Visit note: air-driven door for a vacuum load lock

The customer builds plasma ashers for 200 mm wafers. Each machine has a load lock with a slot in its wall, and they want a complete door assembly that bolts on and shuts that slot. They expect to take 120 a year.

What is fixed on their side:
- The slot is 210 x 15 mm with full-round ends. The door sits on the air side.
- Three M5 screws come through the wall at 94 mm pitch, on a line parallel to the slot and 72.65 mm from its midline. The middle screw is 8.6 mm off the slot's middle.
- Clean dry air arrives on two 3.2 mm tubes at 0.55 MPa, with peaks of 0.69 MPa. Valve and throttles are theirs. They want nothing electric on the door.

What they need:
- The closed door must seal well enough for the pump to take over. After that the atmosphere presses on it too.
- The open door must leave the slot's full 15 mm height clear, straight out from the wall, for the wafer and its arm.
- It must open or close within 1.5 s, for every wafer, day and night.
- Room: 330 mm along the slot, 340 mm across it and 115 mm out from the wall, with the door in any position and tubes not counted.
- Mass: 3 kg at most, because one person holds it up while starting the screws.
- Their fitters won't shim it. The door has to find its own seat on the wall.
- The seal must be changeable with the assembly still on the wall.

It works in clean-room air. Our shop machines small batches: we have no moulds, dies or foundry, and one fitter builds and sets each unit.

# The design

**What the seal asks for**

I start at the slot, because the seal sets the force. A ring has to run round 210 x 15 with some land to spare, so I put its centreline on a 216 x 30 track with round ends. That track is 2 x 186 + 30π = 466 mm long. An AS568-255 O-ring, 3.53 thick, goes round it with under 2% stretch. I choose fluoroelastomer at 60 Shore A, since a soft ring closes with less force. I aim for about 0.5 N per mm of ring, some 230 N, for a first squeeze near 9%. That figure needs a test. Once the pump runs, the atmosphere adds 6,290 mm² x 0.101 MPa = 640 N. The chamber wall takes that load, so the mechanism never sees it.

**A hinge, not a slide**

A sliding door would have to move about 24 mm sideways before the ring clears the slot, and it needs a second motion to press. It also needs guides at both ends of a door 229 mm long. A hinged door does both with one axis. I put the hinge 25.4 mm under the wall and 36 mm from the seal's midline. After 90 degrees the open door stands square to the wall beside the wafer's path, with 1.9 mm between ring and path. That is tight: one degree short of open moves the door's far edge 1 mm towards the wafer. So the open stop must be adjustable.

**Where the cylinder goes**

A stock cylinder with 50.8 stroke is 190 mm from pin to pin with its rod in, so it can't stand out from the wall in 115 mm. It has to lie parallel to the wall. In the middle, its clevis would pass through the back plate and its crank would cut the swinging frame in two. I put it beyond one end, under a leg made from aluminium angle, and accept that all the torque enters at that end.

A 90 degree swing takes a chord of 1.41 times the crank radius. A 34 mm crank uses 48 mm of stroke and leaves 1.4 in hand at each end; 36 mm would use all of it. Pushing closes the door, because that is the stronger stroke.

The 27 bore, taken at 581 mm², gives 320 N at 0.55 MPa. With the door shut the rod acts 25.2 mm from the hinge: 8.1 N m, or 225 N at the seal. At the open stop the lever is 22.5 mm and the torque 7.2 N m, ample for a door of about 0.3 kg, whose weight asks under 0.2 N m. A 20 bore would give only about 120 N at the seal.

**Hinge and bearings**

The rod pulls and pushes outside the frame, so the corner bearing block is a long housing with two 10 x 22 x 6 flanged bearings 36 mm apart. The crank pin's plane lies 12.7 mm beyond the outer one. At 0.69 MPa the rod gives 401 N and that bearing carries 401 x 48.7 / 36 = 540 N, against roughly 1 kN static for this size. If the door is blocked in mid-swing the shaft sees 401 N x 34 mm = 13.6 N m. That makes about 80 MPa of shear at a keyseat; 303 stainless yields in shear at about 140, so it carries a single block. Fatigue there, with notch and bending, isn't shown and has to be worked out before release.

A 10 mm shaft right through would have a torsional stiffness of 76 N m². I use two stub shafts instead and join them with an aluminium swing plate that has a 16 x 10.5 spine on the hinge line. The spine alone gives 95 N m², and the web adds to it. A slit clamp on each stub is dowelled to a carrier block; plate and carrier bar screw to the blocks through clearance holes. The fitter tightens them with both stubs in their bearings, so the bearings set the hinge line. The drive stub is located with 0.2 end play. The idler stub slides in the far bearing, with 0.6 of room for the chain of lengths.

**Letting the door find the wall**

I estimate that the far end of the swing plate lags by 0.4 degrees at peak air. At 36 mm that is 0.25 mm, most of the first squeeze of 0.32. A door fixed to the hinge could easily leak at that end, and nobody may shim it. So the door floats on two cross pins in slotted yokes, and four springs push it out.

Each spring gives 29 N/mm and is pressed 1.2 mm when fitted: 140 N in all. The slots allow 1.4 mm of travel at 30 degrees to the door's normal, which is 1.2 mm straight in and brings the springs to 280 N. Peak air gives 401 x 25.2 / 36 = 280 N, so nothing is left for the springs' tolerance, and the lag brings the drive-end pin to the end of its slot a little sooner. The yokes' slots must get longer. The slant keeps the door nearly still on the wall while the springs give.

The pins lie on the seal's midline and only 10 mm behind the face. Drag on the rubber then tips the door only above a friction of about 15 / 10.8 = 1.4. The ring sits in a dovetail whose mouth is 3.2 wide, so it stays in the open door.

**Frame and stops**

The back plate is 12.7 thick so that its edge takes the host's M5 screws. At peak the wall pushes the door with 280 N, 73 mm from those screws. Prying about the plate's edge puts about 1.3 kN on each. An M5 in A2-70 yields at about 6.4 kN; the customer has to confirm that grade and a preload above the prying. In steel this plate alone would add about 1 kg and break the mass limit, so the frame is 6061-T6.

The open stop is a forked shoe under a block on the leg. Two urethane buffers on the clevis pin land on the fork, in line with the rod, so the rod takes no side load. The shoe moves 1.5 mm each way, nearly 4 degrees of door, though the piston meets its cap after 1.4 going back.

**Making and building it**

At 120 a year with no moulds or dies, I mill the frame and hinge pieces from plate, bar and angle, and turn and grind the stubs. Bearing seats are bored in the same holding as the faces that locate them. I buy the cylinder, clevis, pivot brackets, bearings, fittings, pins and screws. Frame pieces are nickel plated; the door and the yokes are anodised.

The fitter joins side plate, leg and stop block to the back plate, then doweled bearing blocks, then each stub with its clamp and carrier block. Swing plate and yokes follow, then bar, springs and door. He presses the door 1.2 mm onto its springs while the pins go in. Crank, stop shoe and cylinder come next. Clevis and shoe are set on the running door, and the ring goes in last. The two tubes hang loose from barbs on the cylinder's outer side, since it rocks about 3 degrees. There are no cables.

**Check against the brief**

- Slot and screw pattern: met, with M5 threads at 94 mm pitch, 72.65 mm from the seal's midline, the middle one 8.6 mm off.
- Room: met. 299 mm of 330 along the slot, 305 of 340 across with the door in mid-swing, 102 of 115 out from the wall.
- Mass: met, at an estimated 2.3 kg of 3.
- Wafer path: met with 1.9 mm to spare, or 1 mm at one degree short, if the open stop is set to within a degree.
- Time: 48 mm at 50 mm/s is just under 1 s. To be tested with the host's throttles.
- Air: force and spring travel fit 0.55 MPa, with 225 N of 280. At 0.69 MPa the travel is missed until the slots are longer. I estimate that the ring loses contact somewhere below about 0.4 MPa; to be tested.
- Sealing, self-seating and life in daily use: to be tested. The customer has to tell us the wafers per day.
- Clean-room air: not shown. Ring, slots and bush rub, so we need their particle class and a count on the running door.
- 120 a year: one unit every two working days; the fitter's hours are still to be timed.
- Seal change on the wall: met. The open door turns its face away from the frame, with the ring 44 mm clear of the wall.
- Nothing electric: met.

A weak spot stays open: the hinge-side run of the ring lands first, at 87 degrees, and wipes about 0.9 mm along the wall. It therefore needs a film of vacuum grease and will wear there first. If it wears out too soon, the yokes' slots must slant more. 
What I don't accept: the door also closes with over 200 N, and the model has no guard. Safety for hands is missed. Before I release it, the machine needs a panel that keeps hands out of the whole swing of door and crank, open stop included, and whose opening dumps the cylinder's air before anyone can reach in. Machine, valve and throttles are the customer's, so we have to work out with them where the panel stands, how the wafer's arm passes it where a hand can't, and how fast both ends of the cylinder empty past the throttles.

design.py (build123d, millimetres) builds the pieces and their assembly, and ends with product, the parts list, where each made piece names the folder of its shop programs. Its other words: bodies: what moves as one, the first standing still; joins: how the copies of a body hold; joints: a tree, each at 0 in the pose drawn; stops: copies that meet at the end of a range; loops: pins that close a linkage; springs: their two ends; cables: drawn only; order: each copy with the way it comes from, and how far; show: about six seconds of the product at work; stands: false if it is held, hung or bolted down; mounted: what a wall, door or bench holds; part_of: the larger machine; in_place: wound, tied or threaded where it sits; yearly: how many are made in a year; spec: the ratings, loads, sizes and flows of such a product; turn: leaves its place by turning; drives: what moves each axis; tools: tool points with their payload; tolerances: datums, sizes and fits that matter, by piece. Part 1 of 2:

FILE: design.py
"""Air-driven load lock door: a cylinder on an angle leg turns a hinge shaft, which swings a floating door against the chamber wall."""
from math import acos, atan2, cos, degrees, hypot, radians, sin, sqrt, tan

from build123d import *


PITCH = {3: 0.5, 4: 0.7, 5: 0.8}
CLEAR = {3: 3.4, 4: 4.5, 5: 5.5}
COUNTERBORE = {3: 6.2, 4: 7.5}      # for cap screws
DOWEL_D, DOWEL_PRESS, DOWEL_SLIP = 4, 3.98, 4.02      # the pin, and the reamers for its two holes
DOWEL_DRILL, DOWEL_ROOM, REAM_SHORT = 3.8, 0.5, 0.7
WASHER_T, LOCK_WASHER_T = 1, 1.2
EDGE = 0.8                          # chamfer on the edges that a hand meets
LEAD_IN = 0.4                       # chamfer at the mouth of a seat
MILL_R = 3.2                        # inside corners keep the radius of a 6 cutter

# ---- Back plate. x = 0 is its middle, y = 0 its outer face; its top edge bolts to the chamber wall
PLATE_L, PLATE_T, PLATE_H = 228.6, 12.7, 101.6
PLATE_END = PLATE_L / 2
RELIEF_Z, RELIEF_X, RELIEF_R = 35, 73.5, 9
STEP_Z, TAB_X, TAB_R = 25.4, 90, 3.5                        # the inside corner keeps the cutter's radius
PLATE_OUTLINE = [(-PLATE_END, RELIEF_Z), (RELIEF_X, RELIEF_Z, RELIEF_R), (RELIEF_X, STEP_Z), (TAB_X, STEP_Z, TAB_R), (TAB_X, 0),
                 (PLATE_END, 0), (PLATE_END, PLATE_H), (-PLATE_END, PLATE_H)]
MOUNT_PITCH, MOUNT_FIRST = 94, 11.7
MOUNT_DEPTH = 12
MOUNT_XS = [-PLATE_END + MOUNT_FIRST + k * MOUNT_PITCH for k in range(3)]
BLOCK_T = 9.5
BLOCK_IN = PLATE_END - BLOCK_T      # inner face of the corner block
BLOCK_MID, FOOT_SCREW_X = PLATE_END - BLOCK_T / 2, 93.7
FOOT_SCREW_ZS = (41.5, 54.2)
FAR_SCREWS = [(-x, z) for x in (BLOCK_MID, FOOT_SCREW_X) for z in FOOT_SCREW_ZS]
CORNER_SCREWS = [(FOOT_SCREW_X, z) for z in FOOT_SCREW_ZS]
FRONT_SCREWS = [(BLOCK_MID, 68), (BLOCK_MID, 87)]
FAR_DOWELS = [(-101.6, 47.8), (-101.6, 68)]
CORNER_DOWELS = [(FOOT_SCREW_X, 31.5), (FOOT_SCREW_X, 64)]
DOWEL_IN = 6                                                # half of a block's dowel
LEG_SCREW_ZS, STOP_SCREW_ZS, LEG_DOWEL_ZS = (16, 28), (41, 52), (7, 61)     # in the plate's end
END_TAP, END_DOWEL_IN = 13.5, 11.6

# ---- Side plate and leg
SIDE_T, SIDE_W, SIDE_CHAMFER = 6.35, 20, 3
SIDE_OUTLINE = [(0, 0), (SIDE_W, 0), (SIDE_W, PLATE_H), (SIDE_CHAMFER, PLATE_H), (0, PLATE_H - SIDE_CHAMFER)]
LEG_X = PLATE_END + SIDE_T
LEG_T = 6.35                        # wall of the angle
LEG_TOP, LEG_TIP_Z = 84, 39
LEG_END, WEB_BACK, FLANGE_BACK = -197, 24, 21
FLANGE_W, FOOT_W, FOOT_L, FOOT_CHAMFER, FOOT_R = 20, 61.5, 41.5, 3, 8.5
FLANGE_UNDER = LEG_TOP - LEG_T
WEB_OUTLINE = [(LEG_END, LEG_TIP_Z), (0, 0), (WEB_BACK, 0), (WEB_BACK, LEG_TOP), (LEG_END, LEG_TOP)]
FLANGE_OUTLINE = [(0, LEG_END), (FOOT_W - FOOT_CHAMFER, LEG_END), (FOOT_W, LEG_END + FOOT_CHAMFER), (FOOT_W, LEG_END + FOOT_L - FOOT_CHAMFER),
                  (FOOT_W - FOOT_CHAMFER, LEG_END + FOOT_L), (FLANGE_W, LEG_END + FOOT_L, FOOT_R), (FLANGE_W, FLANGE_BACK),
                  (LEG_T + 3, FLANGE_BACK, 8.5), (LEG_T, WEB_BACK), (0, WEB_BACK)]
CYL_OUT = 34.3                      # from the leg's outer face to the cylinder's axis
CYL_X = LEG_X + CYL_OUT
FOOT_MID_Y, HOLES_ACROSS, HOLES_ALONG = -179, 32, 19
FOOT_HOLES = [(CYL_OUT + i * HOLES_ACROSS / 2, FOOT_MID_Y + k * HOLES_ALONG / 2) for i in (-1, 1) for k in (-1, 1)]

# ---- Open stop. The block's origin is in the inside corner of the leg. Its two screws clamp a forked shoe, which slides 1.5 each way;
# the buffers on the clevis pin land on the fork
STOP_X = LEG_X + LEG_T
STOP_L, STOP_T, STOP_FRONT, STOP_BACK = 40.5, 12, -7, 10.5
STOP_FOOT_T, STOP_FOOT_L, STOP_FOOT_BACK = 8, 43.5, 13
STOP_ARM_T, STOP_RELIEF, STOP_ROOT_R = 7, 1, 4.5            # the relief clears what is left of the angle's root
STOP_LIP = 2.5                                              # the lip catches the shoe at the end of its slots
STOP_OUTLINE, STOP_ARM_OUTLINE = ([(0, -STOP_FOOT_L), (STOP_FOOT_T, -STOP_FOOT_L), (STOP_FOOT_T, -t, STOP_ROOT_R), (STOP_L, -t), (STOP_L, 0), (STOP_RELIEF, 0), (0, -STOP_RELIEF)]
                                  for t in (STOP_T, STOP_ARM_T))
STOP_Y, STOP_PITCH, STOP_SETTING = 1.5, 11.5, 1.5
STOP_SLOTS = [(CYL_X - STOP_X + k * STOP_PITCH / 2, STOP_Y) for k in (-1, 1)]
SHOE_W, SHOE_T, SHOE_H, SHOE_FRONT, SHOE_FACE, FORK_T, FORK_GAP = 25, 8.5, 21, -4.5, 9.5, 6, 15
SHOE_OUTLINE = [(-SHOE_W / 2, SHOE_FRONT), (SHOE_W / 2, SHOE_FRONT), (SHOE_W / 2, SHOE_FACE), (-SHOE_W / 2, SHOE_FACE)]
SHOE_HOLES = [(k * STOP_PITCH / 2, 0) for k in (-1, 1)]
BUFFER_D, BUFFER_L, BUFFER_PLAY = 12.7, 6, 0.35

# ---- Hinge. Outlines about the shaft are (y, z) with the door open
SHAFT_Y, SHAFT_Z = 43, PLATE_H - 25.4
BORE_D, SHAFT_D = 10, 9.99                                  # both shafts are 10 g6
BEARING_D, BEARING_W, RIM_D, RIM_T, RACE_D = 22, 6, 25, 1.5, 13.8    # ball bearing F6900-ZZ
BALL_D, BALL_CIRCLE, BALL_PLAY = 3.2, 16, 0.04
SEAT_D = BEARING_D - 0.02                                   # N7
SEAT_Y = PLATE_T - SHAFT_Y                                  # the blocks' faces on the plate
BLOCK_FOOT_T = 12.7
HEEL_Y = SEAT_Y + BLOCK_FOOT_T
BLOCK_TOP, BLOCK_R = 16, 14
BLOCK_NOSE = [(8, -BLOCK_R), (BLOCK_R, -8), (BLOCK_R, 4), (5, BLOCK_TOP)]
FAR_T, FAR_FOOT_W, FAR_FOOT_LOW, FAR_SHELF = 9, 25.4, 36 - SHAFT_Z, -2
FAR_OUTLINE = [(SEAT_Y, FAR_FOOT_LOW), (HEEL_Y, FAR_FOOT_LOW), (HEEL_Y, -BLOCK_R, 4.2), *BLOCK_NOSE, (HEEL_Y, BLOCK_TOP), (HEEL_Y, FAR_SHELF, 4.2), (SEAT_Y, FAR_SHELF)]
FAR_FOOT = [(SEAT_Y, FAR_FOOT_LOW), (HEEL_Y, FAR_FOOT_LOW), (HEEL_Y, FAR_SHELF), (SEAT_Y, FAR_SHELF)]
CORNER_FOOT_W, CORNER_FOOT_LOW, CORNER_FOOT_TOP = 16.5, 26 - SHAFT_Z, 70 - SHAFT_Z
CORNER_OUTLINE = [(SEAT_Y, CORNER_FOOT_LOW), (HEEL_Y, CORNER_FOOT_LOW), (HEEL_Y, -BLOCK_R, 10.5), *BLOCK_NOSE, (SEAT_Y, BLOCK_TOP)]
CORNER_FOOT = [(SEAT_Y, CORNER_FOOT_LOW), (HEEL_Y, CORNER_FOOT_LOW), (HEEL_Y, CORNER_FOOT_TOP), (SEAT_Y, CORNER_FOOT_TOP)]
HOUSING_L, HOUSING_FRONT, HOUSING_CHAMFER = 39, -15.5, 6
HOUSING_OUTLINE = [*BLOCK_NOSE, (HOUSING_FRONT + HOUSING_CHAMFER, BLOCK_TOP), (HOUSING_FRONT, BLOCK_TOP - HOUSING_CHAMFER),
                   (HOUSING_FRONT, HOUSING_CHAMFER - BLOCK_R), (HOUSING_FRONT + HOUSING_CHAMFER, -BLOCK_R)]
FRONT_TAP = 11.5
THRUST_D, THRUST_T = 23, 3
THRUST_LAND_D, THRUST_LAND, THRUST_PLAY = 13.4, 0.5, 0.2
END_PLAY = 0.2

# ---- Crank; its own y runs from the shaft to the pin
CRANK_R, CRANK_DOWN = 34, 41        # radius, and degrees below level with the door open
CRANK_X = BLOCK_IN + HOUSING_L + RIM_T + THRUST_T + END_PLAY / 2
CRANK_W, CRANK_HALF, CRANK_BACK, CRANK_HUB = 8, 8, -13, 17
TONGUE_T, TONGUE_FROM, NECK, EYE_R = 6, 21, 2, 6.5
TONGUE_X = CYL_X - TONGUE_T / 2 - CRANK_X
CRANK_OUTLINE = [(CRANK_BACK, -CRANK_HALF), (CRANK_HUB - 1, -CRANK_HALF), (CRANK_HUB, 1 - CRANK_HALF), (CRANK_HUB, -NECK, MILL_R), (CRANK_R - 9.5, -NECK, 3.5),
                 (CRANK_R - 3.5, -EYE_R, 4), (CRANK_R + EYE_R, -EYE_R, 6), (CRANK_R + EYE_R, EYE_R, 6), (CRANK_HUB, CRANK_HALF), (CRANK_BACK, CRANK_HALF)]
CRANK_SCREW_Y = -8.7
SLIT = 1                                                    # in the crank and both clamps
KEY_W, KEY_L, KEYWAY_SHAFT, KEYWAY_HUB = 3, 8, 1.8, 1.4     # DIN 6885
BUSH_D, BUSH_BORE, BUSH_GRIP, BUSH_CHAMFER = 8, 6.45, 0.04, 0.3    # the bore closes by about the grip when it is pressed

# ---- Hinge clamps, carrier blocks and carrier bar. The blocks ride on the stub shafts and carry the swing plate; a clamp drives each by a dowel
SWING_FRONT, SWING_T, SWING_TOP, SWING_LOW = 7.5, 6, 6, -29.5       # swing plate
SPINE_HALF, SPINE_FRONT, SPINE_LOW = 69, -2.5, -4.5                  # its spine takes the torque across to the far side
SWING_BACK = SWING_FRONT + SWING_T
SWING_SCREW_ZS, SWING_TAP, SWING_SINK = (-9, -25), 8, 3.2   # clearance holes, so that the plate settles on the blocks as the bearings hold them
CLAMP_OUT = BLOCK_IN - RIM_T - THRUST_T - END_PLAY / 2
HUB_W, CHEEK_T = 11.5, 2.5
CLAMP_IN, CLAMP_MID = CLAMP_OUT - HUB_W - CHEEK_T, CLAMP_OUT - HUB_W / 2
ARM_TOP, HUB_TOP, NOSE_Y, WING_FRONT, WING_BACK = 14, 10, -15, 5.5, 11
JAW_LOW, TAIL_FRONT, TAIL_LOW, WING_LOW = -12, -4.5, -25, 9.5
CLAMP_BELOW = [(NOSE_Y, JAW_LOW, 5), (TAIL_FRONT, JAW_LOW, MILL_R), (TAIL_FRONT, TAIL_LOW), (SWING_FRONT, TAIL_LOW), (SWING_FRONT, WING_LOW, MILL_R), (WING_BACK, WING_LOW), (WING_BACK, ARM_TOP)]
HUB_OUTLINE = [*CLAMP_BELOW, (WING_FRONT, ARM_TOP), (WING_FRONT, HUB_TOP, MILL_R), (NOSE_Y, HUB_TOP, 9)]
CHEEK_OUTLINE = [*CLAMP_BELOW, (-8.5, ARM_TOP), (NOSE_Y, 6)]
CLAMP_SCREW_Y, CLAMP_SEAT_Z = -10, -5                       # the clamp screw enters from below
DRIVE_PIN_AT, DRIVE_PIN_SLIP = (1.5, -20), 4.05
TIE_AT, TIE_SEAT = (1.5, -13.5), 4                          # the screw that draws a clamp onto its block
ARM_T, ARM_FRONT, ARM_CHAMFER = 10, -11.5, 1.5
ARM_IN = CLAMP_IN - ARM_T
ARM_MID = ARM_IN + ARM_T / 2
ARM_OUTLINE = [(ARM_FRONT, SWING_LOW), (SWING_FRONT, SWING_LOW), (SWING_FRONT, ARM_TOP), (ARM_FRONT + ARM_CHAMFER, ARM_TOP), (ARM_FRONT, ARM_TOP - ARM_CHAMFER)]
BOSS_L, BOSS_R = 5, 10.5
BOSS_OUTLINE = [(-BOSS_R, -BOSS_R, BOSS_R - 0.5), (SWING_FRONT, -BOSS_R), (SWING_FRONT, BOSS_R), (-BOSS_R, BOSS_R, BOSS_R - 0.5)]
CARRIER_T, CARRIER_FRONT, CARRIER_BACK, TAB_BACK, TAB_L = 3.2, -10.5, 6.5, 9, 10.5
CARRIER_GAP = 0.4                                           # between the clamps and the ends of bar and swing plate
CARRIER_END = CLAMP_IN - CARRIER_GAP
CARRIER_R = 2.2                                             # the inside corners keep the cutter's radius
CARRIER_OUTLINE = [(-CARRIER_END, CARRIER_FRONT), (CARRIER_END, CARRIER_FRONT), (CARRIER_END, TAB_BACK), (CARRIER_END - TAB_L, TAB_BACK), (CARRIER_END - TAB_L, CARRIER_BACK, CARRIER_R),
                   (TAB_L - CARRIER_END, CARRIER_BACK, CARRIER_R), (TAB_L - CARRIER_END, TAB_BACK), (-CARRIER_END, TAB_BACK)]
CARRIER_SCREW_YS = (-6.7, 2.8)
CARRIER_TAP = 5.6
CARRIER_HOLES = [(k * ARM_MID, y) for k in (-1, 1) for y in CARRIER_SCREW_YS]

# ---- The hinge turns on two stub shafts, which end inside the bosses of the carrier blocks
STUB_IN, SHAFT_CHAMFER = ARM_IN - BOSS_L, 0.5
DRIVE_L = CRANK_X + CRANK_W + 3 - STUB_IN
IDLER_L = PLATE_END - FAR_T + BEARING_W - RIM_T + SHAFT_CHAMFER - STUB_IN       # it slides in its bearing, with 0.6 of room to the thrust washer
FLAT_AT, FLAT_L, FLAT_Z = CLAMP_MID - STUB_IN, 8, 4.2       # flats for the set screws
HINGE_KEY_L = CLAMP_OUT - CLAMP_IN                          # the right clamp is keyed below
HINGE_KEY_AT = CLAMP_IN + HINGE_KEY_L / 2 - STUB_IN
KEYWAY_AT, KEYWAY_TURN = CRANK_X + CRANK_W / 2 - STUB_IN, 90 + CRANK_DOWN   # the keyway faces the crank pin

# ---- Floating mounts. Yokes and door have their origin on the float pins, which lie on the seal's middle line and close behind it, so that drag can't cock the door.
# Four springs carry the closing force, 140 N fitted, 225 N at 0.55 MPa and 280 N at the end of the slots; so the door levels itself both ways.
FLOAT_X, FLOAT_Y, FLOAT_Z = 55, 15.8, -36
FLOAT_TRAVEL, FLOAT_SLANT, FLOAT_GAP, FLOAT_PIN_L = 1.4, 30, 1.7, 32
SLOT_W = 4.4                                                # the pin stays free however a yoke sits on its screws; the slots are hard anodised
FLOAT_WAY = (0, cos(radians(FLOAT_SLANT)), sin(radians(FLOAT_SLANT)))
SLOT_PLAY = (SLOT_W - DOWEL_D) / 2
SLOT_ENDS = [(s * FLOAT_WAY[1], s * FLOAT_WAY[2]) for s in (SLOT_PLAY - FLOAT_TRAVEL, -SLOT_PLAY)]
YOKE_W, EAR_T, YOKE_TOP, YOKE_LOW = 26, 3, 24.5, -24
YOKE_SEAT, YOKE_BACK = SWING_FRONT - FLOAT_Y, SWING_BACK - FLOAT_Y
YOKE_FLANGE_T, YOKE_FLANGE_W, YOKE_FLANGE_LOW = 4.5, 40, 11
YOKE_FRONT = YOKE_SEAT - YOKE_FLANGE_T
YOKE_SHOULDER, EYE_HALF, EYE_BACK = 15.5, 5, 4
YOKE_SIDE = [(YOKE_SEAT, YOKE_LOW), (YOKE_BACK, YOKE_LOW), (YOKE_BACK, -EYE_HALF), (EYE_BACK, -EYE_HALF), (EYE_BACK, EYE_HALF), (YOKE_BACK, EYE_HALF),
             (YOKE_BACK, YOKE_SHOULDER), (YOKE_SEAT, YOKE_SHOULDER)]
YOKE_BODY = [(-YOKE_W / 2, YOKE_LOW, 3), (YOKE_W / 2, YOKE_LOW, 3), (YOKE_W / 2, YOKE_TOP), (-YOKE_W / 2, YOKE_TOP)]
YOKE_SIDE_EDGE = [(YOKE_W / 2, YOKE_LOW, 3), (YOKE_W / 2, YOKE_FLANGE_LOW, MILL_R), (YOKE_FLANGE_W / 2, YOKE_FLANGE_LOW, 2), (YOKE_FLANGE_W / 2, YOKE_TOP, 2)]
YOKE_FACE = YOKE_SIDE_EDGE + [(-x, z, r) for x, z, r in reversed(YOKE_SIDE_EDGE)]
YOKE_HOLES = [(k * 16.5, YOKE_SHOULDER) for k in (-1, 1)]
LUG_W, LUG_FRONT, LUG_TOP, LUG_LOW, LUG_R = 12.7, -6, 12, -7, 4
LUG_PLAY, WINDOW_LOW, WINDOW_FLOOR = 0.7, -10.5, -4.8       # behind the window's floor the ears close in and guide the lug
WINDOW, LUG_WAY = ([(-half, WINDOW_LOW, MILL_R), (half, WINDOW_LOW, MILL_R), (half, YOKE_TOP + 2 * MILL_R, MILL_R), (-half, YOKE_TOP + 2 * MILL_R, MILL_R)]
                   for half in (YOKE_W / 2 - EAR_T, (LUG_W + LUG_PLAY) / 2))
LUG_SCREW_DIP = 10                                          # degrees; the driver for the pin's set screw passes under the back plate
LUG_SCREW_WAY = (0, -cos(radians(LUG_SCREW_DIP)), -sin(radians(LUG_SCREW_DIP)))
NOTCH_HALF, NOTCH_Z = YOKE_W / 2 + 0.3, -17
SWING_OUTLINE = [(-CARRIER_END, SWING_LOW),
                 *[c for x in (-FLOAT_X, FLOAT_X) for c in ((x - NOTCH_HALF, SWING_LOW), (x - NOTCH_HALF, NOTCH_Z, MILL_R), (x + NOTCH_HALF, NOTCH_Z, MILL_R), (x + NOTCH_HALF, SWING_LOW))],
                 (CARRIER_END, SWING_LOW), (CARRIER_END, SWING_TOP), (-CARRIER_END, SWING_TOP)]
SPINE_OUTLINE = [(-SPINE_HALF, SPINE_LOW), (SPINE_HALF, SPINE_LOW), (SPINE_HALF, SWING_TOP), (-SPINE_HALF, SWING_TOP)]
SWING_HOLES = [(k * ARM_MID, z) for k in (-1, 1) for z in SWING_SCREW_ZS]
YOKE_SCREWS = [(k * FLOAT_X + x, FLOAT_Z + z) for k in (-1, 1) for x, z in YOKE_HOLES]
SPRING_D, SPRING_WIRE, SPRING_COILS, SPRING_FREE = 8, 1.4, 4, 12.9          # 29 N/mm
POCKET_D, POCKET_DEPTH, DOOR_POCKET_DEPTH, SPRING_ARM, UPPER_SPRING_X = 9, 4.5, 5.5, 16.5, 28
SPRING_L = POCKET_DEPTH + FLOAT_GAP + DOOR_POCKET_DEPTH
UPPER_SPRINGS = [(k * UPPER_SPRING_X, SPRING_ARM) for k in (-1, 1)]
LOWER_SPRINGS = [(k * FLOAT_X, -SPRING_ARM) for k in (-1, 1)]

# ---- Door
DOOR_BACK = YOKE_BACK + FLOAT_GAP
DOOR_T, DOOR_TOP, DOOR_LOW = 10.6, 33, -24
DOOR_FACE = DOOR_BACK + DOOR_T
DOOR_HALF, DOOR_NOTCH_X, DOOR_NOTCH_Z = PLATE_END, 103.5, 22        # the notches pass the bearing blocks
DOOR_OUTLINE = [(-DOOR_HALF, DOOR_LOW, 6), (DOOR_HALF, DOOR_LOW, 6), (DOOR_HALF, DOOR_NOTCH_Z, 3), (DOOR_NOTCH_X, DOOR_NOTCH_Z, 6.5), (DOOR_NOTCH_X, DOOR_TOP, 1),
                (-DOOR_NOTCH_X, DOOR_TOP, 1), (-DOOR_NOTCH_X, DOOR_NOTCH_Z, 6.5), (-DOOR_HALF, DOOR_NOTCH_Z, 3)]
TROUGH_HALF, TROUGH_FLOOR = 9, EYE_BACK + FLOAT_GAP         # a trough along the back takes the pins and the yokes' eyes
TROUGH_ENDS = [-DOOR_HALF - 2 * MILL_R, *[x + k * LUG_W / 2 for x in (-FLOAT_X, FLOAT_X) for k in (-1, 1)], DOOR_HALF + 2 * MILL_R]
TROUGHS = [[(a, -TROUGH_HALF, MILL_R), (b, -TROUGH_HALF, MILL_R), (b, TROUGH_HALF, MILL_R), (a, TROUGH_HALF, MILL_R)] for a, b in zip(TROUGH_ENDS[::2], TROUGH_ENDS[1::2])]
DOOR_RELIEF, DOOR_RELIEF_Z = 1, 20.5                        # the face is cut back on the hinge side, so that only rubber meets the wall
SEAL_L, SEAL_R, CORD = 216, 15, 3.53                        # O-ring AS568-255 round a 210 x 15 slot; the cylinder squeezes it 9%, the vacuum 20%
SEAL_STRAIGHT = SEAL_L - 2 * SEAL_R
GROOVE_FLOOR, GROOVE_DEPTH, LIP_R = 6, 2.75, 0.25           # the dovetail keeps the ring in the open door
GROOVE_ANGLE = 60
LIP_CORNER = GROOVE_FLOOR / 2 - GROOVE_DEPTH / tan(radians(GROOVE_ANGLE))
LIP_CENTRE = LIP_CORNER + LIP_R / tan(radians(GROOVE_ANGLE / 2))
ENTRY_D, ENTRY_OUT = 6.4, 4                                 # the cutter enters on the air side of the track, and spares seal line and inner flank

# ---- Stock cylinder, brackets and clevis. Stations run along y from the rear pivot pin. The tapered NPT threads are drawn parallel
BODY_D, CYL_BORE, ROD_D, STROKE, NOSE_D, TANG_T, PIN_D = 28.4, 27, 7.94, 50.8, 15.875, 9.7, 6.35
PIN_HOLE = PIN_D + 0.05
TANG_END, REAR_FACE, REAR_PORT, REAR_SEAM = -7.1, 8.6, 18.5, 27.5
FRONT_SEAM, FRONT_PORT, FRONT_FACE, NOSE_END = 110.5, 118.1, 137, 149.7
PISTON_GAP = 1.4                                            # stroke in hand at the open stop; as much again is left when the door is shut
PLUG_L, CUP_W, CUP_ROOT = 6, 4.5, 20
PISTON_FROM = REAR_SEAM + PLUG_L + PISTON_GAP
PISTON_L = FRONT_SEAM - REAR_SEAM - 2 * PLUG_L - STROKE
CUP_STATIONS = (PISTON_FROM + 2.5, PISTON_FROM + PISTON_L - 2.5)
ROD_IN_PISTON, GLAND, GLAND_D, GUIDE, GUIDE_D = 14, 126.5, 13, 133.5, 11.1
NPT_D, NPT_PITCH, PORT_DEPTH, NOSE_PITCH, ROD_PITCH = 10.3, 25.4 / 27, 7.7, 25.4 / 18, 25.4 / 24
FITTING_OUT, FITTING_THREAD, FITTING_HEX, BARB_FROM, BARB_TO, TUBE_D = 17.7, 9.5, 4.5, 7, 12, 3.2
NOSE_NUT_AF, NOSE_NUT_T, JAM_NUT_AF, JAM_NUT_T = 23.8, 9.5, 12.7, 4.9
ROD_THREAD, ROD_SETTING = 19, 3                             # the clevis can be set so far each way
CLEVIS_W, CLEVIS_L, CLEVIS_REACH, CLEVIS_THREAD, CLEVIS_SLOT, CLEVIS_PIN_L = 12.7, 30.2, 23.8, 13, 6.35, 30
CLIP_GROOVE, CLIP_T, CLIP_AT = 5, 0.7, CLEVIS_W / 2 + BUFFER_L + BUFFER_PLAY    # DIN 6799
BRACKET_T, BRACKET_H, BRACKET_L, BRACKET_W, BRACKET_R, BRACKET_SLOT = 3.2, 22.2, 28.6, 20.6, 7.9, 6.9    # under the foot
BRACKET_GAP = TANG_T + 0.1

# ---- The linkage
PIVOT_Y, PIVOT_Z = FOOT_MID_Y + BRACKET_L / 2 - BRACKET_R, FLANGE_UNDER - BRACKET_H


def crank_pin(swing):
    """Where the clevis pin is (y, z) when the door has swung so far."""
    return SHAFT_Y - CRANK_R * cos(radians(CRANK_DOWN + swing)), SHAFT_Z - CRANK_R * sin(radians(CRANK_DOWN + swing))


def pin_to_pin(swing):
    y, z = crank_pin(swing)
    return hypot(y - PIVOT_Y, z - PIVOT_Z)


PIN_Y, PIN_Z = crank_pin(0)
CYL_L, CYL_TILT = pin_to_pin(0), degrees(atan2(PIN_Z - PIVOT_Z, PIN_Y - PIVOT_Y))
CLEVIS_FROM = CYL_L - CLEVIS_REACH
JAM_NUT_FROM = CLEVIS_FROM - JAM_NUT_T
ROD_SHOULDER = JAM_NUT_FROM - ROD_SETTING
SHUT_STROKE, FULL_STROKE = pin_to_pin(90) - CYL_L, STROKE - PISTON_GAP
SHOE_Y = PIN_Y - BUFFER_D / 2 - SHOE_FACE       # the shoe is set against the buffers
FLOAT_TILT = [-4, 2.9]              # degrees until the door's back meets the yokes or the swing plate


# ---- Features

def outline(corners, plane=Plane.XY):
    """A closed outline through corners (u, v), or (u, v, radius) where one is rounded."""
    with BuildSketch(plane) as sketch:
        Polygon(*[c[:2] for c in corners], align=None)
        for c in corners:
            if len(c) > 2:
                fillet(sketch.vertices().sort_by_distance((c[0], c[1], 0))[0], c[2])
    return sketch.sketch


def across_x(x):
    """The plane at x with the sketch's u, v along y, z; extrude toward +x."""
    return Plane.YZ.offset(x)


def across_y(y):
    """The plane at y with the sketch's u, v along x, z; extrude toward -y."""
    return Plane.XZ.offset(-y)


def on(point, way):
    """A place on a face whose outward normal is way."""
    return Plane(origin=point, z_dir=way).location


PX, NX, PY, NY, PZ, NZ = (1, 0, 0), (-1, 0, 0), (0, 1, 0), (0, -1, 0), (0, 0, 1), (0, 0, -1)
DOWNWARD, UPWARD = (Align.CENTER, Align.CENTER, Align.MAX), (Align.CENTER, Align.CENTER, Align.MIN)


def drilled(d, depth):
    Cylinder(d / 2, depth, align=DOWNWARD, mode=Mode.SUBTRACT)


def tap_drill_depth(d, depth):
    return depth + 3 * PITCH[d]


def tapped(d, depth):
    """A blind thread, and the drilled run-out under it."""
    drilled(d, depth)
    drilled(d - PITCH[d], tap_drill_depth(d, depth))


def dowel_hole(d, depth):
    """A blind reamed hole, a little deeper than its dowel."""
    drilled(d, depth + DOWEL_ROOM)
    drilled(DOWEL_DRILL, depth + DOWEL_ROOM + REAM_SHORT)


def lead_in(d):
    Cone(d / 2, d / 2 + LEAD_IN, LEAD_IN, align=DOWNWARD, mode=Mode.SUBTRACT)


def hexagon(af, plane=Plane.XY):
    with BuildSketch(plane) as sketch:
        RegularPolygon(af / 2, 6, major_radius=False)
    return sketch.sketch


def edge_at(builder, point):
    """The edge whose middle is nearest to point."""
    return min(builder.edges(), key=lambda edge: (edge.center() - Vector(point)).length)


# ---- Frame

def make_back_plate():
    with BuildPart() as plate:
        extrude(outline(PLATE_OUTLINE, across_y(PLATE_T)), PLATE_T)
        chamfer(edge_at(plate, (0, 0, PLATE_H)), EDGE)
        with Locations(*[on((x, PLATE_T / 2, PLATE_H), PZ) for x in MOUNT_XS]):
            tapped(5, MOUNT_DEPTH)
        with Locations(*[on((x, PLATE_T, z), PY) for x, z in FAR_SCREWS + CORNER_SCREWS]):
            drilled(4, PLATE_T)
        with Locations(*[on((x, PLATE_T, z), PY) for x, z in FRONT_SCREWS]):
            drilled(CLEAR[5], PLATE_T)
        with Locations(*[on((x, PLATE_T, z), PY) for x, z in FAR_DOWELS + CORNER_DOWELS]):
            dowel_hole(DOWEL_PRESS, DOWEL_IN)
        with Locations(*[on((PLATE_END, PLATE_T / 2, z), PX) for z in LEG_SCREW_ZS + STOP_SCREW_ZS]):
            tapped(5, END_TAP)
        with Locations(*[on((PLATE_END, PLATE_T / 2, z), PX) for z in LEG_DOWEL_ZS]):
            dowel_hole(DOWEL_PRESS, END_DOWEL_IN)
    return plate.part


def leg_joint_holes(thickness):
    """The screws and dowels that pass through side plate and leg into the back plate's end."""
    with Locations(*[on((0, PLATE_T / 2, z), NX) for z in LEG_SCREW_ZS + STOP_SCREW_ZS]):
        drilled(CLEAR[5], thickness)
    with Locations(*[on((0, PLATE_T / 2, z), NX) for z in LEG_DOWEL_ZS]):
        drilled(DOWEL_SLIP, thickness)


def make_side_plate():
    with BuildPart() as plate:
        extrude(outline(SIDE_OUTLINE, across_x(0)), SIDE_T)
        leg_joint_holes(SIDE_T)
    return plate.part


def make_leg():
    with BuildPart() as leg:
        extrude(outline(WEB_OUTLINE, across_x(0)), LEG_T)
        extrude(outline(FLANGE_OUTLINE, Plane.XY.offset(FLANGE_UNDER)), LEG_T)
        chamfer(edge_at(leg, (FOOT_W / 2, LEG_END, LEG_TOP)), EDGE)
        leg_joint_holes(LEG_T)
        with Locations(*[(x, y, LEG_TOP) for x, y in FOOT_HOLES]):
            drilled(5, LEG_T)
    return leg.part


def make_stop_block():
    with BuildPart() as block:
        extrude(outline(STOP_ARM_OUTLINE, across_y(STOP_FOOT_BACK)), STOP_FOOT_BACK - STOP_FRONT)
        with Locations((STOP_FOOT_T, STOP_BACK, 0)):
            Box(STOP_L, STOP_FOOT_BACK, STOP_FOOT_L, align=(Align.MIN, Align.MIN, Align.MAX), mode=Mode.SUBTRACT)
        extrude(outline(STOP_OUTLINE, across_y(STOP_FRONT + STOP_LIP)), STOP_LIP)
        with BuildSketch(across_x(0)):
            Polygon((STOP_FRONT, 0), (STOP_FRONT + EDGE, 0), (STOP_FRONT, -EDGE), align=None)
        extrude(amount=STOP_L, dir=PX, mode=Mode.SUBTRACT)
        with BuildSketch():
            with Locations(*STOP_SLOTS):
                SlotCenterToCenter(2 * STOP_SETTING, CLEAR[5], rotation=90)
        extrude(amount=-STOP_ARM_T, mode=Mode.SUBTRACT)
        with Locations(*[on((0, PLATE_T / 2, z - FLANGE_UNDER), NX) for z in STOP_SCREW_ZS]):
            drilled(CLEAR[5], STOP_FOOT_T)
    return block.part


def make_stop_shoe():
    """Its origin is on its seat, between the screws."""
    with BuildPart() as shoe:
        extrude(outline(SHOE_OUTLINE), SHOE_T, dir=NZ)
        with Locations((0, SHOE_FACE - FORK_T / 2, -SHOE_T)):
            Box(SHOE_W, FORK_T, SHOE_H - SHOE_T, align=DOWNWARD)
            Box(FORK_GAP, FORK_T, SHOE_H - SHOE_T, align=DOWNWARD, mode=Mode.SUBTRACT)
        with Locations(*SHOE_HOLES):
            drilled(5, SHOE_T)
    return shoe.part


def block_holes(x0, screws, dowels):
    """Holes of a bearing block's foot, from their places on the back plate."""
    with Locations(*[on((x - x0, SEAT_Y, z - SHAFT_Z), NY) for x, z in screws]):
        drilled(CLEAR[4], BLOCK_FOOT_T)
    with Locations(*[on((x - x0, SEAT_Y, z - SHAFT_Z), NY) for x, z in dowels]):
        dowel_hole(DOWEL_SLIP, DOWEL_IN)


def make_far_bearing_block():
    with BuildPart() as block:
        extrude(outline(FAR_OUTLINE, across_x(0)), FAR_T)
        extrude(outline(FAR_FOOT, across_x(0)), FAR_FOOT_W)
        with Locations(on((FAR_T, 0, 0), PX)):
            drilled(SEAT_D, FAR_T)
            lead_in(SEAT_D)
        block_holes(-PLATE_END, FAR_SCREWS, FAR_DOWELS)
    return block.part


def make_corner_bearing_block():
    with BuildPart() as block:
        extrude(outline(CORNER_OUTLINE, across_x(0)), BLOCK_T)
        extrude(outline(HOUSING_OUTLINE, across_x(0)), HOUSING_L)
        extrude(outline(CORNER_FOOT, across_x(-CORNER_FOOT_W)), CORNER_FOOT_W)
        with Locations(on((0, 0, 0), NX), on((HOUSING_L, 0, 0), PX)):
            drilled(SEAT_D, HOUSING_L)
            lead_in(SEAT_D)
        block_holes(BLOCK_IN, CORNER_SCREWS, CORNER_DOWELS)
        with Locations(*[on((x - BLOCK_IN, SEAT_Y, z - SHAFT_Z), NY) for x, z in FRONT_SCREWS]):
            tapped(5, FRONT_TAP)
    return block.part


# ---- Hinge

def stub_shaft(length):
    """A ground pin with a flat for the clamp's set screw."""
    with BuildPart() as shaft:
        with BuildSketch(across_x(0)):
            Circle(SHAFT_D / 2)
        extrude(amount=length)
        chamfer(shaft.edges().filter_by(GeomType.CIRCLE), SHAFT_CHAMFER)
        with Locations((FLAT_AT, 0, FLAT_Z)):
            Box(FLAT_L, BORE_D, BORE_D, align=UPWARD, mode=Mode.SUBTRACT)
    return shaft.part


def make_drive_shaft():
    with BuildPart() as shaft:
        add(stub_shaft(DRIVE_L))
        for at, turn, length in ((KEYWAY_AT, KEYWAY_TURN, KEY_L), (HINGE_KEY_AT, 180, HINGE_KEY_L)):
            with BuildSketch(Plane(Pos(at, 0, 0) * Rot(turn, 0, 0)).offset(BORE_D / 2 - KEYWAY_SHAFT)):
                SlotCenterToCenter(length, KEY_W)
            extrude(amount=KEY_W, mode=Mode.SUBTRACT)
    return shaft.part


def make_idler_shaft():
    return stub_shaft(IDLER_L)


def make_thrust_washer():
    """Its narrow land bears on the bearing's inner ring alone."""
    bore = (BORE_D + THRUST_PLAY) / 2
    with BuildPart() as washer:
        revolve(outline([(bore, 0), (THRUST_D / 2, 0), (THRUST_D / 2, THRUST_T - THRUST_LAND), (THRUST_LAND_D / 2, THRUST_T - THRUST_LAND),
                         (THRUST_LAND_D / 2, THRUST_T), (bore, THRUST_T)], Plane.XZ), Axis.Z)
    return washer.part


def make_crank():
    width = TONGUE_X + TONGUE_T
    with BuildPart() as crank:
        extrude(outline(CRANK_OUTLINE, across_x(0)), width)
        with Locations((CRANK_W, CRANK_HUB, 0)):
            Box(width, CRANK_R, CRANK_R, align=(Align.MIN, Align.MAX, Align.CENTER), mode=Mode.SUBTRACT)
        with Locations((TONGUE_X, TONGUE_FROM, 0)):
            Box(width, CRANK_R, CRANK_R, align=(Align.MAX, Align.MIN, Align.CENTER), mode=Mode.SUBTRACT)
        with Locations(on((0, 0, 0), NX)):
            drilled(BORE_D, CRANK_W)
            lead_in(BORE_D)
        with Locations(on((width, CRANK_R, 0), PX)):
            drilled(BUSH_D, TONGUE_T)
        Box(CRANK_W, BORE_D / 2 + KEYWAY_HUB, KEY_W, align=(Align.MIN, Align.MIN, Align.CENTER), mode=Mode.SUBTRACT)
        Box(CRANK_W, -CRANK_BACK, SLIT, align=(Align.MIN, Align.MAX, Align.CENTER), mode=Mode.SUBTRACT)
        with Locations((CRANK_W / 2, CRANK_SCREW_Y, CRANK_HALF)):
            drilled(CLEAR[4], CRANK_HALF)
            drilled(4, 2 * CRANK_HALF)
    return crank.part


def make_crank_bush():
    with BuildPart() as bush:
        Cylinder((BUSH_D + BUSH_GRIP) / 2, TONGUE_T, align=UPWARD)
        chamfer(bush.edges().filter_by(GeomType.CIRCLE).sort_by(Axis.Z)[-1], BUSH_CHAMFER)
        Hole(BUSH_BORE / 2)
    return bush.part


def hinge_clamp():
    middle = CHEEK_T + HUB_W / 2
    with BuildPart() as clamp:
        extrude(outline(CHEEK_OUTLINE, across_x(0)), CHEEK_T)
        extrude(outline(HUB_OUTLINE, across_x(CHEEK_T)), HUB_W)
        with Locations(on((0, 0, 0), NX), on((CHEEK_T + HUB_W, 0, 0), PX)):
            drilled(BORE_D, HUB_W)
            lead_in(BORE_D)
        Box(CHEEK_T + HUB_W, -NOSE_Y, SLIT, align=(Align.MIN, Align.MAX, Align.CENTER), mode=Mode.SUBTRACT)
        with Locations(on((middle, CLAMP_SCREW_Y, TAIL_LOW), NZ)):
            drilled(COUNTERBORE[4], CLAMP_SEAT_Z - TAIL_LOW)
            drilled(CLEAR[4], -TAIL_LOW)
            drilled(4, HUB_TOP - TAIL_LOW)
        with Locations((middle, 0, HUB_TOP)):
            drilled(4, HUB_TOP)
        with Locations(on((CHEEK_T + HUB_W, *TIE_AT), PX)):
            drilled(COUNTERBORE[3], CHEEK_T + HUB_W - TIE_SEAT)
            drilled(CLEAR[3], CHEEK_T + HUB_W)
        with Locations(on((0, *DRIVE_PIN_AT), NX)):
            drilled(DRIVE_PIN_SLIP, CHEEK_T + HUB_W)
            lead_in(DRIVE_PIN_SLIP)
    return clamp.part


def make_right_hinge_clamp():
    with BuildPart() as clamp:
        add(hinge_clamp())
        Box(HINGE_KEY_L, KEY_W, BORE_D / 2 + KEYWAY_HUB, align=(Align.MIN, Align.CENTER, Align.MAX), mode=Mode.SUBTRACT)
    return clamp.part


def make_left_hinge_clamp():
    with BuildPart() as clamp:
        add(mirror(hinge_clamp(), Plane.YZ, mode=Mode.PRIVATE))
    return clamp.part


def make_right_carrier_block():
    with BuildPart() as block:
        extrude(outline(ARM_OUTLINE, across_x(0)), ARM_T)
        extrude(outline(BOSS_OUTLINE, across_x(-BOSS_L)), BOSS_L)
        with Locations(on((-BOSS_L, 0, 0), NX), on((ARM_T, 0, 0), PX)):
            drilled(BORE_D, ARM_T)
            lead_in(BORE_D)
        with Locations(on((ARM_T, *DRIVE_PIN_AT), PX)):
            drilled(DOWEL_PRESS, ARM_T)
            lead_in(DOWEL_PRESS)
        with Locations(on((ARM_T, *TIE_AT), PX)):
            drilled(3, ARM_T)
        with Locations(*[(ARM_T / 2, y, ARM_TOP) for y in CARRIER_SCREW_YS]):
            tapped(3, CARRIER_TAP)
        with Locations(*[on((ARM_T / 2, SWING_FRONT, z), PY) for z in SWING_SCREW_ZS]):
            tapped(3, SWING_TAP)
    return block.part


def make_left_carrier_block():
    with BuildPart() as block:
        add(mirror(make_right_carrier_block(), Plane.YZ, mode=Mode.PRIVATE))
    return block.part


def make_carrier_bar():
    with BuildPart() as bar:
        extrude(outline(CARRIER_OUTLINE), CARRIER_T)
        with Locations(*CARRIER_HOLES):
            Hole(CLEAR[3] / 2)
    return bar.part


def make_swing_plate():
    with BuildPart() as plate:
        extrude(outline(SWING_OUTLINE, across_y(SWING_BACK)), SWING_T)
        extrude(outline(SPINE_OUTLINE, across_y(SWING_FRONT)), SWING_FRONT - SPINE_FRONT)
        with Locations(*[on((x, SWING_BACK, z), PY) for x, z in SWING_HOLES]):
            CounterBoreHole(CLEAR[3] / 2, COUNTERBORE[3] / 2, SWING_SINK, SWING_T)
        with Locations(*[on((x, SWING_BACK, z), PY) for x, z in YOKE_SCREWS]):
            drilled(3, SWING_T)
        with Locations(*[on((x, SWING_BACK, FLOAT_Z + z), PY) for x, z in UPPER_SPRINGS]):
            drilled(POCKET_D, POCKET_DEPTH)
    return plate.part


# ---- Door and its floating mounts

def make_float_yoke():
    with BuildPart() as yoke:
        extrude(outline(YOKE_SIDE, across_x(-YOKE_W / 2)), YOKE_W, dir=PX)
        extrude(outline(YOKE_BODY, across_y(EYE_BACK)), EYE_BACK - YOKE_SEAT, dir=NY, mode=Mode.INTERSECT)
        extrude(outline(YOKE_FACE, across_y(YOKE_SEAT)), YOKE_FLANGE_T, dir=NY)
        extrude(outline(LUG_WAY, across_y(EYE_BACK)), EYE_BACK - YOKE_FRONT, dir=NY, mode=Mode.SUBTRACT)
        extrude(outline(WINDOW, across_y(WINDOW_FLOOR)), WINDOW_FLOOR - YOKE_FRONT, dir=NY, mode=Mode.SUBTRACT)
        with BuildSketch(across_x(0)):
            with Locations((-FLOAT_TRAVEL / 2 * FLOAT_WAY[1], -FLOAT_TRAVEL / 2 * FLOAT_WAY[2])):
                SlotCenterToCenter(FLOAT_TRAVEL - 2 * SLOT_PLAY, SLOT_W, rotation=FLOAT_SLANT)
        extrude(amount=YOKE_W / 2, both=True, mode=Mode.SUBTRACT)
        for side in (-1, 1):
            chamfer(yoke.faces().filter_by(Axis.X).sort_by_distance((side * YOKE_W / 2, EYE_BACK - 1, 0))[0].inner_wires()[0].edges(), LEAD_IN)
        with Locations(*[on((x, YOKE_SEAT, z), PY) for x, z in YOKE_HOLES]):
            drilled(CLEAR[3], YOKE_FLANGE_T)
        with Locations(on((0, YOKE_BACK, -SPRING_ARM), PY)):
            drilled(POCKET_D, POCKET_DEPTH)
    return yoke.part


def along_seal(section):
    """Runs a section round the seal's track; the section is drawn in (y, z) about the track's middle line."""
    with BuildPart() as ring:
        for side in (-1, 1):
            with BuildSketch(across_x(-SEAL_STRAIGHT / 2)):
                with Locations((0, side * SEAL_R)):
                    add(section)
            extrude(amount=SEAL_STRAIGHT)
            with BuildSketch(across_x(side * SEAL_STRAIGHT / 2)):
                with Locations((0, side * SEAL_R)):
                    add(section)
            revolve(axis=Axis((side * SEAL_STRAIGHT / 2, 0, 0), PY), revolution_arc=180)
    return ring.part


def make_door_plate():
    flank = [(1, GROOVE_FLOOR / 2), (0, GROOVE_FLOOR / 2), (0, LIP_CORNER, LIP_R), (-GROOVE_DEPTH, GROOVE_FLOOR / 2)]
    groove = along_seal(outline(flank + [(y, -z, *r) for y, z, *r in reversed(flank)]))
    lug = [(LUG_FRONT, LUG_LOW), (DOOR_BACK, LUG_LOW), (DOOR_BACK, LUG_TOP), (LUG_FRONT, LUG_TOP, LUG_R)]
    with BuildPart() as door:
        extrude(outline(DOOR_OUTLINE, across_y(DOOR_FACE)), DOOR_T)
        with Locations((0, DOOR_FACE, DOOR_RELIEF_Z)):
            Box(2 * DOOR_HALF, DOOR_RELIEF, DOOR_TOP, align=(Align.CENTER, Align.MAX, Align.MIN), mode=Mode.SUBTRACT)
        for trough in TROUGHS:
            extrude(outline(trough, across_y(TROUGH_FLOOR)), TROUGH_FLOOR - DOOR_BACK, mode=Mode.SUBTRACT)
        for x in (-FLOAT_X, FLOAT_X):
            extrude(outline(lug, across_x(x - LUG_W / 2)), LUG_W)
        with Locations(*[on((k * (FLOAT_X + LUG_W / 2), 0, 0), (k, 0, 0)) for k in (-1, 1)]):
            drilled(DOWEL_SLIP, LUG_W)
            lead_in(DOWEL_SLIP)
        with Locations(*[on((x, 0, 0), LUG_SCREW_WAY) for x in (-FLOAT_X, FLOAT_X)]):
            Cylinder(3 / 2, 1 - LUG_FRONT, align=UPWARD, mode=Mode.SUBTRACT)
        with Locations(*[on((x, DOOR_BACK, z), NY) for x, z in UPPER_SPRINGS + LOWER_SPRINGS]):
            drilled(POCKET_D, DOOR_POCKET_DEPTH)
        with Locations((0, DOOR_FACE, 0)):
            add(groove, mode=Mode.SUBTRACT)
        with Locations(on((0, DOOR_FACE, SEAL_R + ENTRY_OUT), PY)):
            drilled(ENTRY_D, GROOVE_DEPTH)
    return door.part


def make_door_seal():
    with BuildSketch() as cord:
        Circle(CORD / 2)
    return along_seal(cord.sketch)


def ring(outer, bore, length):
    with BuildPart() as part:
        Cylinder(outer / 2, length, align=UPWARD)
        Hole(bore / 2)
    return part.part


def make_float_spring():
    return ring(SPRING_D, SPRING_D - 2 * SPRING_WIRE, SPRING_L)


# ---- The bought cylinder. Its inside is that of a stock round-body cylinder

BODY_R, BORE_R, ROD_R, NOSE_R = BODY_D / 2, CYL_BORE / 2, ROD_D / 2, NOSE_D / 2


def port(station):
    """1/8 NPT, and the drilling from it to the axis."""
    with Locations(on((BODY_R, station, 0), PX)):
        drilled(NPT_D, PORT_DEPTH)
        drilled(4, BODY_R)


def make_cylinder_rear_cap():
    with BuildPart() as cap:
        revolve(outline([(0, TANG_END), (NOSE_R - 1, TANG_END), (NOSE_R, TANG_END + 1), (NOSE_R, REAR_FACE), (BODY_R - 1, REAR_FACE), (BODY_R, REAR_FACE + 1),
                         (BODY_R, REAR_SEAM - 1.5), (BORE_R, REAR_SEAM), (BORE_R, REAR_SEAM + PLUG_L), (0, REAR_SEAM + PLUG_L)]), Axis.Y)
        with Locations(*[(k * (TANG_T + NOSE_D) / 2, REAR_FACE, 0) for k in (-1, 1)]):
            Box(NOSE_D, 2 * NOSE_D, 2 * NOSE_D, align=(Align.CENTER, Align.MAX, Align.CENTER), mode=Mode.SUBTRACT)
        Cylinder(PIN_D / 2, 19, rotation=(0, 90, 0))
        port(REAR_PORT)
        with Locations(on((0, REAR_SEAM + PLUG_L, 0), PY)):
            drilled(6, REAR_SEAM + PLUG_L - REAR_PORT + 3)
    return cap.part

def make_cylinder_tube():
    with BuildPart() as tube:
        revolve(outline([(BORE_R, REAR_SEAM), (BODY_R - 0.3, REAR_SEAM), (BODY_R, REAR_SEAM + 0.6), (BODY_R, FRONT_SEAM - 0.6), (BODY_R - 0.3, FRONT_SEAM), (BORE_R, FRONT_SEAM)]), Axis.Y)
    return tube.part


def make_cylinder_front_cap():
    way = ROD_R + 1.2               # the air passes round the rod
    with BuildPart() as cap:
        revolve(outline([(way, FRONT_SEAM - PLUG_L), (BORE_R, FRONT_SEAM - PLUG_L), (BORE_R, FRONT_SEAM), (BODY_R, FRONT_SEAM + 0.8), (BODY_R, FRONT_FACE - 1),
                         (BODY_R - 1, FRONT_FACE), (NOSE_R, FRONT_FACE), (NOSE_R, NOSE_END - 1), (NOSE_R - 1, NOSE_END), (GUIDE_D / 2, NOSE_END), (GUIDE_D / 2, GUIDE),
                         (way, GUIDE), (way, GLAND + CUP_W), (GLAND_D / 2, GLAND + CUP_W), (GLAND_D / 2, GLAND), (way, GLAND)]), Axis.Y)
        port(FRONT_PORT)
    return cap.part


def u_cup(bore, outer):
    """Its heel stands on z = 0; its lips open toward +z and spread beyond the gland."""
    a, b, lip, top = bore / 2, outer / 2, 0.8, CUP_W - 0.5
    spread = 0.08 * (b - a)
    with BuildPart() as cup:
        revolve(outline([(a, 0), (b, 0), (b + spread, top - 1), (b + spread, top), (b - lip, top), ((a + b) / 2, 1.8), (a + lip, top), (a - spread, top), (a - spread, top - 1)], Plane.XZ), Axis.Z)
    return cup.part


def make_piston():
    r, root, end = BORE_R - 0.05, CUP_ROOT / 2, PISTON_FROM + PISTON_L
    a, b = CUP_STATIONS
    with BuildPart() as piston:
        revolve(outline([(0, PISTON_FROM), (r - 0.5, PISTON_FROM), (r - 0.5, a), (root, a), (root, a + CUP_W), (r, a + CUP_W), (r, b - CUP_W), (root, b - CUP_W), (root, b),
                         (r - 0.5, b), (r - 0.5, end), (ROD_R, end), (ROD_R, end - ROD_IN_PISTON), (0, end - ROD_IN_PISTON)]), Axis.Y)
    return piston.part


def make_piston_rod():
    start, tip = PISTON_FROM + PISTON_L - ROD_IN_PISTON, ROD_SHOULDER + ROD_THREAD
    with BuildPart() as rod:
        revolve(outline([(0, start), (ROD_R, start), (ROD_R, tip - 0.7), (ROD_R - 0.7, tip), (0, tip)]), Axis.Y)
        with Locations(*[(k * (PIN_D + ROD_D) / 2, ROD_SHOULDER - 2.5, 0) for k in (-1, 1)]):      # wrench flats
            Box(ROD_D, 3, ROD_D, mode=Mode.SUBTRACT)
    return rod.part


def make_barb_fitting():
    """1/8 NPT to a barb for 3.2 tube; the hexagon stands on z = 0."""
    with BuildPart() as fitting:
        extrude(hexagon(11.1), FITTING_HEX)
        revolve(outline([(0, -FITTING_THREAD), (NPT_D / 2, -FITTING_THREAD), (NPT_D / 2, FITTING_HEX), (TUBE_D / 2 + 0.4, BARB_FROM), (1, BARB_FROM), (1, BARB_TO - 3),
                         (1.3, BARB_TO - 3), (0.9, BARB_TO), (0, BARB_TO)], Plane.XZ), Axis.Z)
        Hole(0.6)
    return fitting.part


def make_tube_tag():
    with BuildPart() as tag:
        with BuildSketch(across_x(-3.5)):
            Circle(TUBE_D / 2 + 0.3)
            Rectangle(0.6, 11, align=(Align.CENTER, Align.MAX))
            Circle(TUBE_D / 2, mode=Mode.SUBTRACT)
        extrude(amount=7)
    return tag.part


def make_clevis():
    """Its origin is on the pin; 5/16-24 for the rod."""
    with BuildPart() as clevis:
        with Locations((0, -CLEVIS_REACH, 0)):
            Box(CLEVIS_W, CLEVIS_L, CLEVIS_W, align=(Align.CENTER, Align.MIN, Align.CENTER))
        with Locations((0, CLEVIS_THREAD - CLEVIS_REACH, 0)):
            Box(CLEVIS_SLOT, CLEVIS_L, CLEVIS_W, align=(Align.CENTER, Align.MIN, Align.CENTER), mode=Mode.SUBTRACT)
        with Locations(on((0, -CLEVIS_REACH, 0), NY)):
            drilled(ROD_D, CLEVIS_THREAD)
        with Locations(on((CLEVIS_W / 2, 0, 0), PX)):
            drilled(PIN_HOLE, CLEVIS_W)
    return clevis.part


def make_clevis_pin():
    r, root, end, out = PIN_D / 2, CLIP_GROOVE / 2, CLEVIS_PIN_L / 2, CLIP_AT + CLIP_T + 0.05
    half = [(r, CLIP_AT), (root, CLIP_AT), (root, out), (r, out), (r, end - 0.4), (r - 0.4, end), (0, end)]
    with BuildPart() as pin:
        revolve(outline(half + [(x, -z) for x, z in reversed(half)], Plane.XZ), Axis.Z)
    return pin.part


def make_right_pivot_bracket():
    """Its origin is on the pin, at the face that lies against the cylinder's tang."""
    back, heel, bend = BRACKET_R - BRACKET_L, BRACKET_H - 6.3, 1.5
    slope = atan2(heel, back) + acos(BRACKET_R / hypot(heel, back))
    with BuildPart() as bracket:
        extrude(outline([(0, -BRACKET_R), (BRACKET_T, -BRACKET_R), (BRACKET_T, BRACKET_H - BRACKET_T, bend), (BRACKET_W, BRACKET_H - BRACKET_T), (BRACKET_W, BRACKET_H),
                         (0, BRACKET_H, bend + BRACKET_T)], across_y(BRACKET_R)), BRACKET_L)
        with BuildSketch(across_x(0)):
            Polygon((BRACKET_R, 0), (BRACKET_R, BRACKET_H), (back, BRACKET_H), (back, heel), (BRACKET_R * cos(slope), BRACKET_R * sin(slope)), align=None)
            Circle(BRACKET_R)
            Circle(PIN_HOLE / 2, mode=Mode.SUBTRACT)
        extrude(amount=BRACKET_W, mode=Mode.INTERSECT)
        fillet(bracket.edges().filter_by(Axis.Z).group_by(Axis.X)[-1], 3)
        with BuildSketch(Plane.XY.offset(BRACKET_H)):
            with Locations(*[((HOLES_ACROSS - BRACKET_GAP) / 2, BRACKET_R - BRACKET_L / 2 + k * BRACKET_L / 2) for k in (-1, 1)]):
                SlotCenterToCenter(BRACKET_L - HOLES_ALONG, BRACKET_SLOT, rotation=90)
        extrude(amount=-BRACKET_T, mode=Mode.SUBTRACT)
    return bracket.part


def make_left_pivot_bracket():
    with BuildPart() as bracket:
        add(mirror(make_right_pivot_bracket(), Plane.YZ, mode=Mode.PRIVATE))
    return bracket.part



def make_bearing_outer_ring():
    """With its shields; the flange's seat face is z = 0."""
    low, shield = RIM_T - BEARING_W, RACE_D / 2 + 0.05
    with BuildPart() as outer:
        revolve(outline([(shield, low + 0.3), (9.5, low + 0.3), (9.5, low), (BEARING_D / 2 - 0.3, low), (BEARING_D / 2, low + 0.3), (BEARING_D / 2, 0), (RIM_D / 2, 0),
                         (RIM_D / 2, RIM_T), (9.5, RIM_T), (9.5, RIM_T - 0.3), (shield, RIM_T - 0.3)], Plane.XZ), Axis.Z)
        with Locations((0, 0, RIM_T - BEARING_W / 2)):
            Torus(BALL_CIRCLE / 2, BALL_D / 2)
    return outer.part


def make_bearing_inner_ring():
    with BuildPart() as inner:
        with Locations((0, 0, RIM_T)):
            Cylinder(RACE_D / 2, BEARING_W, align=DOWNWARD)
        Hole(BORE_D / 2)
        with Locations((0, 0, RIM_T - BEARING_W / 2)):
            Torus(BALL_CIRCLE / 2, BALL_D / 2 + BALL_PLAY, mode=Mode.SUBTRACT)
    return inner.part


def screw(head, d, length, key, top, socket):
    """head: its outline from the shank out and up to the axis."""
    tip = 0.6 * PITCH[d]
    with BuildPart() as part:
        revolve(outline([(0, -length), (d / 2 - tip, -length), (d / 2, tip - length), *head, (0, top)], Plane.XZ), Axis.Z)
        extrude(hexagon(key, Plane.XY.offset(top)), -socket, mode=Mode.SUBTRACT)
    return part.part


def cap_screw(d, length):
    r, key = {3: (2.75, 2.5), 4: (3.5, 3), 5: (4.25, 4)}[d]
    return screw([(d / 2, 0), (r, 0), (r, 0.9 * d), (r - 0.1 * d, d)], d, length, key, d, 0.55 * d)


def button_screw(length):
    return screw([(1.5, 0), (2.85, 0), (2.85, 0.3), (1.9, 1.65, 1.5), (1.2, 1.65)], 3, length, 2, 1.65, 1.1)


def set_screw(d, length):
    return screw([(d / 2, 0)], d, length, d / 2, 0, 0.4 * length)


def nut(d, af, thickness):
    corner, drop = af / sqrt(3), (af / sqrt(3) - af / 2) * tan(radians(30))
    with BuildPart() as part:
        extrude(hexagon(af), thickness)
        revolve(outline([(d / 2, 0), (af / 2 - 0.1, 0), (corner + 0.1, drop + 0.1), (corner + 0.1, thickness - drop - 0.1), (af / 2 - 0.1, thickness), (d / 2, thickness)], Plane.XZ),
                Axis.Z, mode=Mode.INTERSECT)
    return part.part


def dowel(length):
    with BuildPart() as part:
        Cylinder(DOWEL_D / 2, length, align=UPWARD)
        chamfer(part.edges().filter_by(GeomType.CIRCLE), 0.4)
    return part.part


def make_lock_washer():
    with BuildPart() as washer:
        Cylinder(4.6, LOCK_WASHER_T, align=UPWARD)
        Hole(2.55)
        Box(5, 0.6, 2 * LOCK_WASHER_T, align=(Align.MIN, Align.CENTER, Align.CENTER), mode=Mode.SUBTRACT)
    return washer.part


def make_clevis_clip():
    """DIN 6799 for a groove of 5; it opens toward +y."""
    with BuildPart() as clip:
        with BuildSketch():
            Circle(5.5)
            Circle(CLIP_GROOVE / 2, mode=Mode.SUBTRACT)
            Polygon((-2.05, 0), (2.05, 0), (2.05, 2), (3.5, 6), (-3.5, 6), (-2.05, 2), align=None, mode=Mode.SUBTRACT)
        extrude(amount=CLIP_T)
    return clip.part


def parallel_key(length):
    with BuildPart() as key:
        Box(length, KEY_W, KEY_W, align=UPWARD)
        chamfer([edge for end in key.faces().filter_by(Axis.X) for edge in end.edges()], 0.25)
    return key.part


# ---- Places

HINGE = Pos(0, SHAFT_Y, SHAFT_Z)
FLOAT = HINGE * Pos(0, FLOAT_Y, FLOAT_Z)
CRANK = HINGE * Pos(CRANK_X, 0, 0) * Rot(180 + CRANK_DOWN, 0, 0)
CYLINDER = Pos(CYL_X, PIVOT_Y, PIVOT_Z) * Rot(CYL_TILT, 0, 0)
CLEVIS = CYLINDER * Pos(0, CYL_L, 0)
SHOE = Pos(CYL_X, SHOE_Y, FLANGE_UNDER - STOP_ARM_T)
BEARINGS = [HINGE * on((FAR_T - PLATE_END, 0, 0), PX), HINGE * on((BLOCK_IN, 0, 0), NX), HINGE * on((BLOCK_IN + HOUSING_L, 0, 0), PX)]
PORTS = [CYLINDER * on((FITTING_OUT, station, 0), PX) for station in (FRONT_PORT, REAR_PORT)]
TAG_OUT = (24, 33)                  # from each fitting's hexagon to the tag on its tube
SIDES = (-1, 1)


def along_cylinder(station, way=1):
    return CYLINDER * Pos(0, station, 0) * Rot(-90 * way, 0, 0)
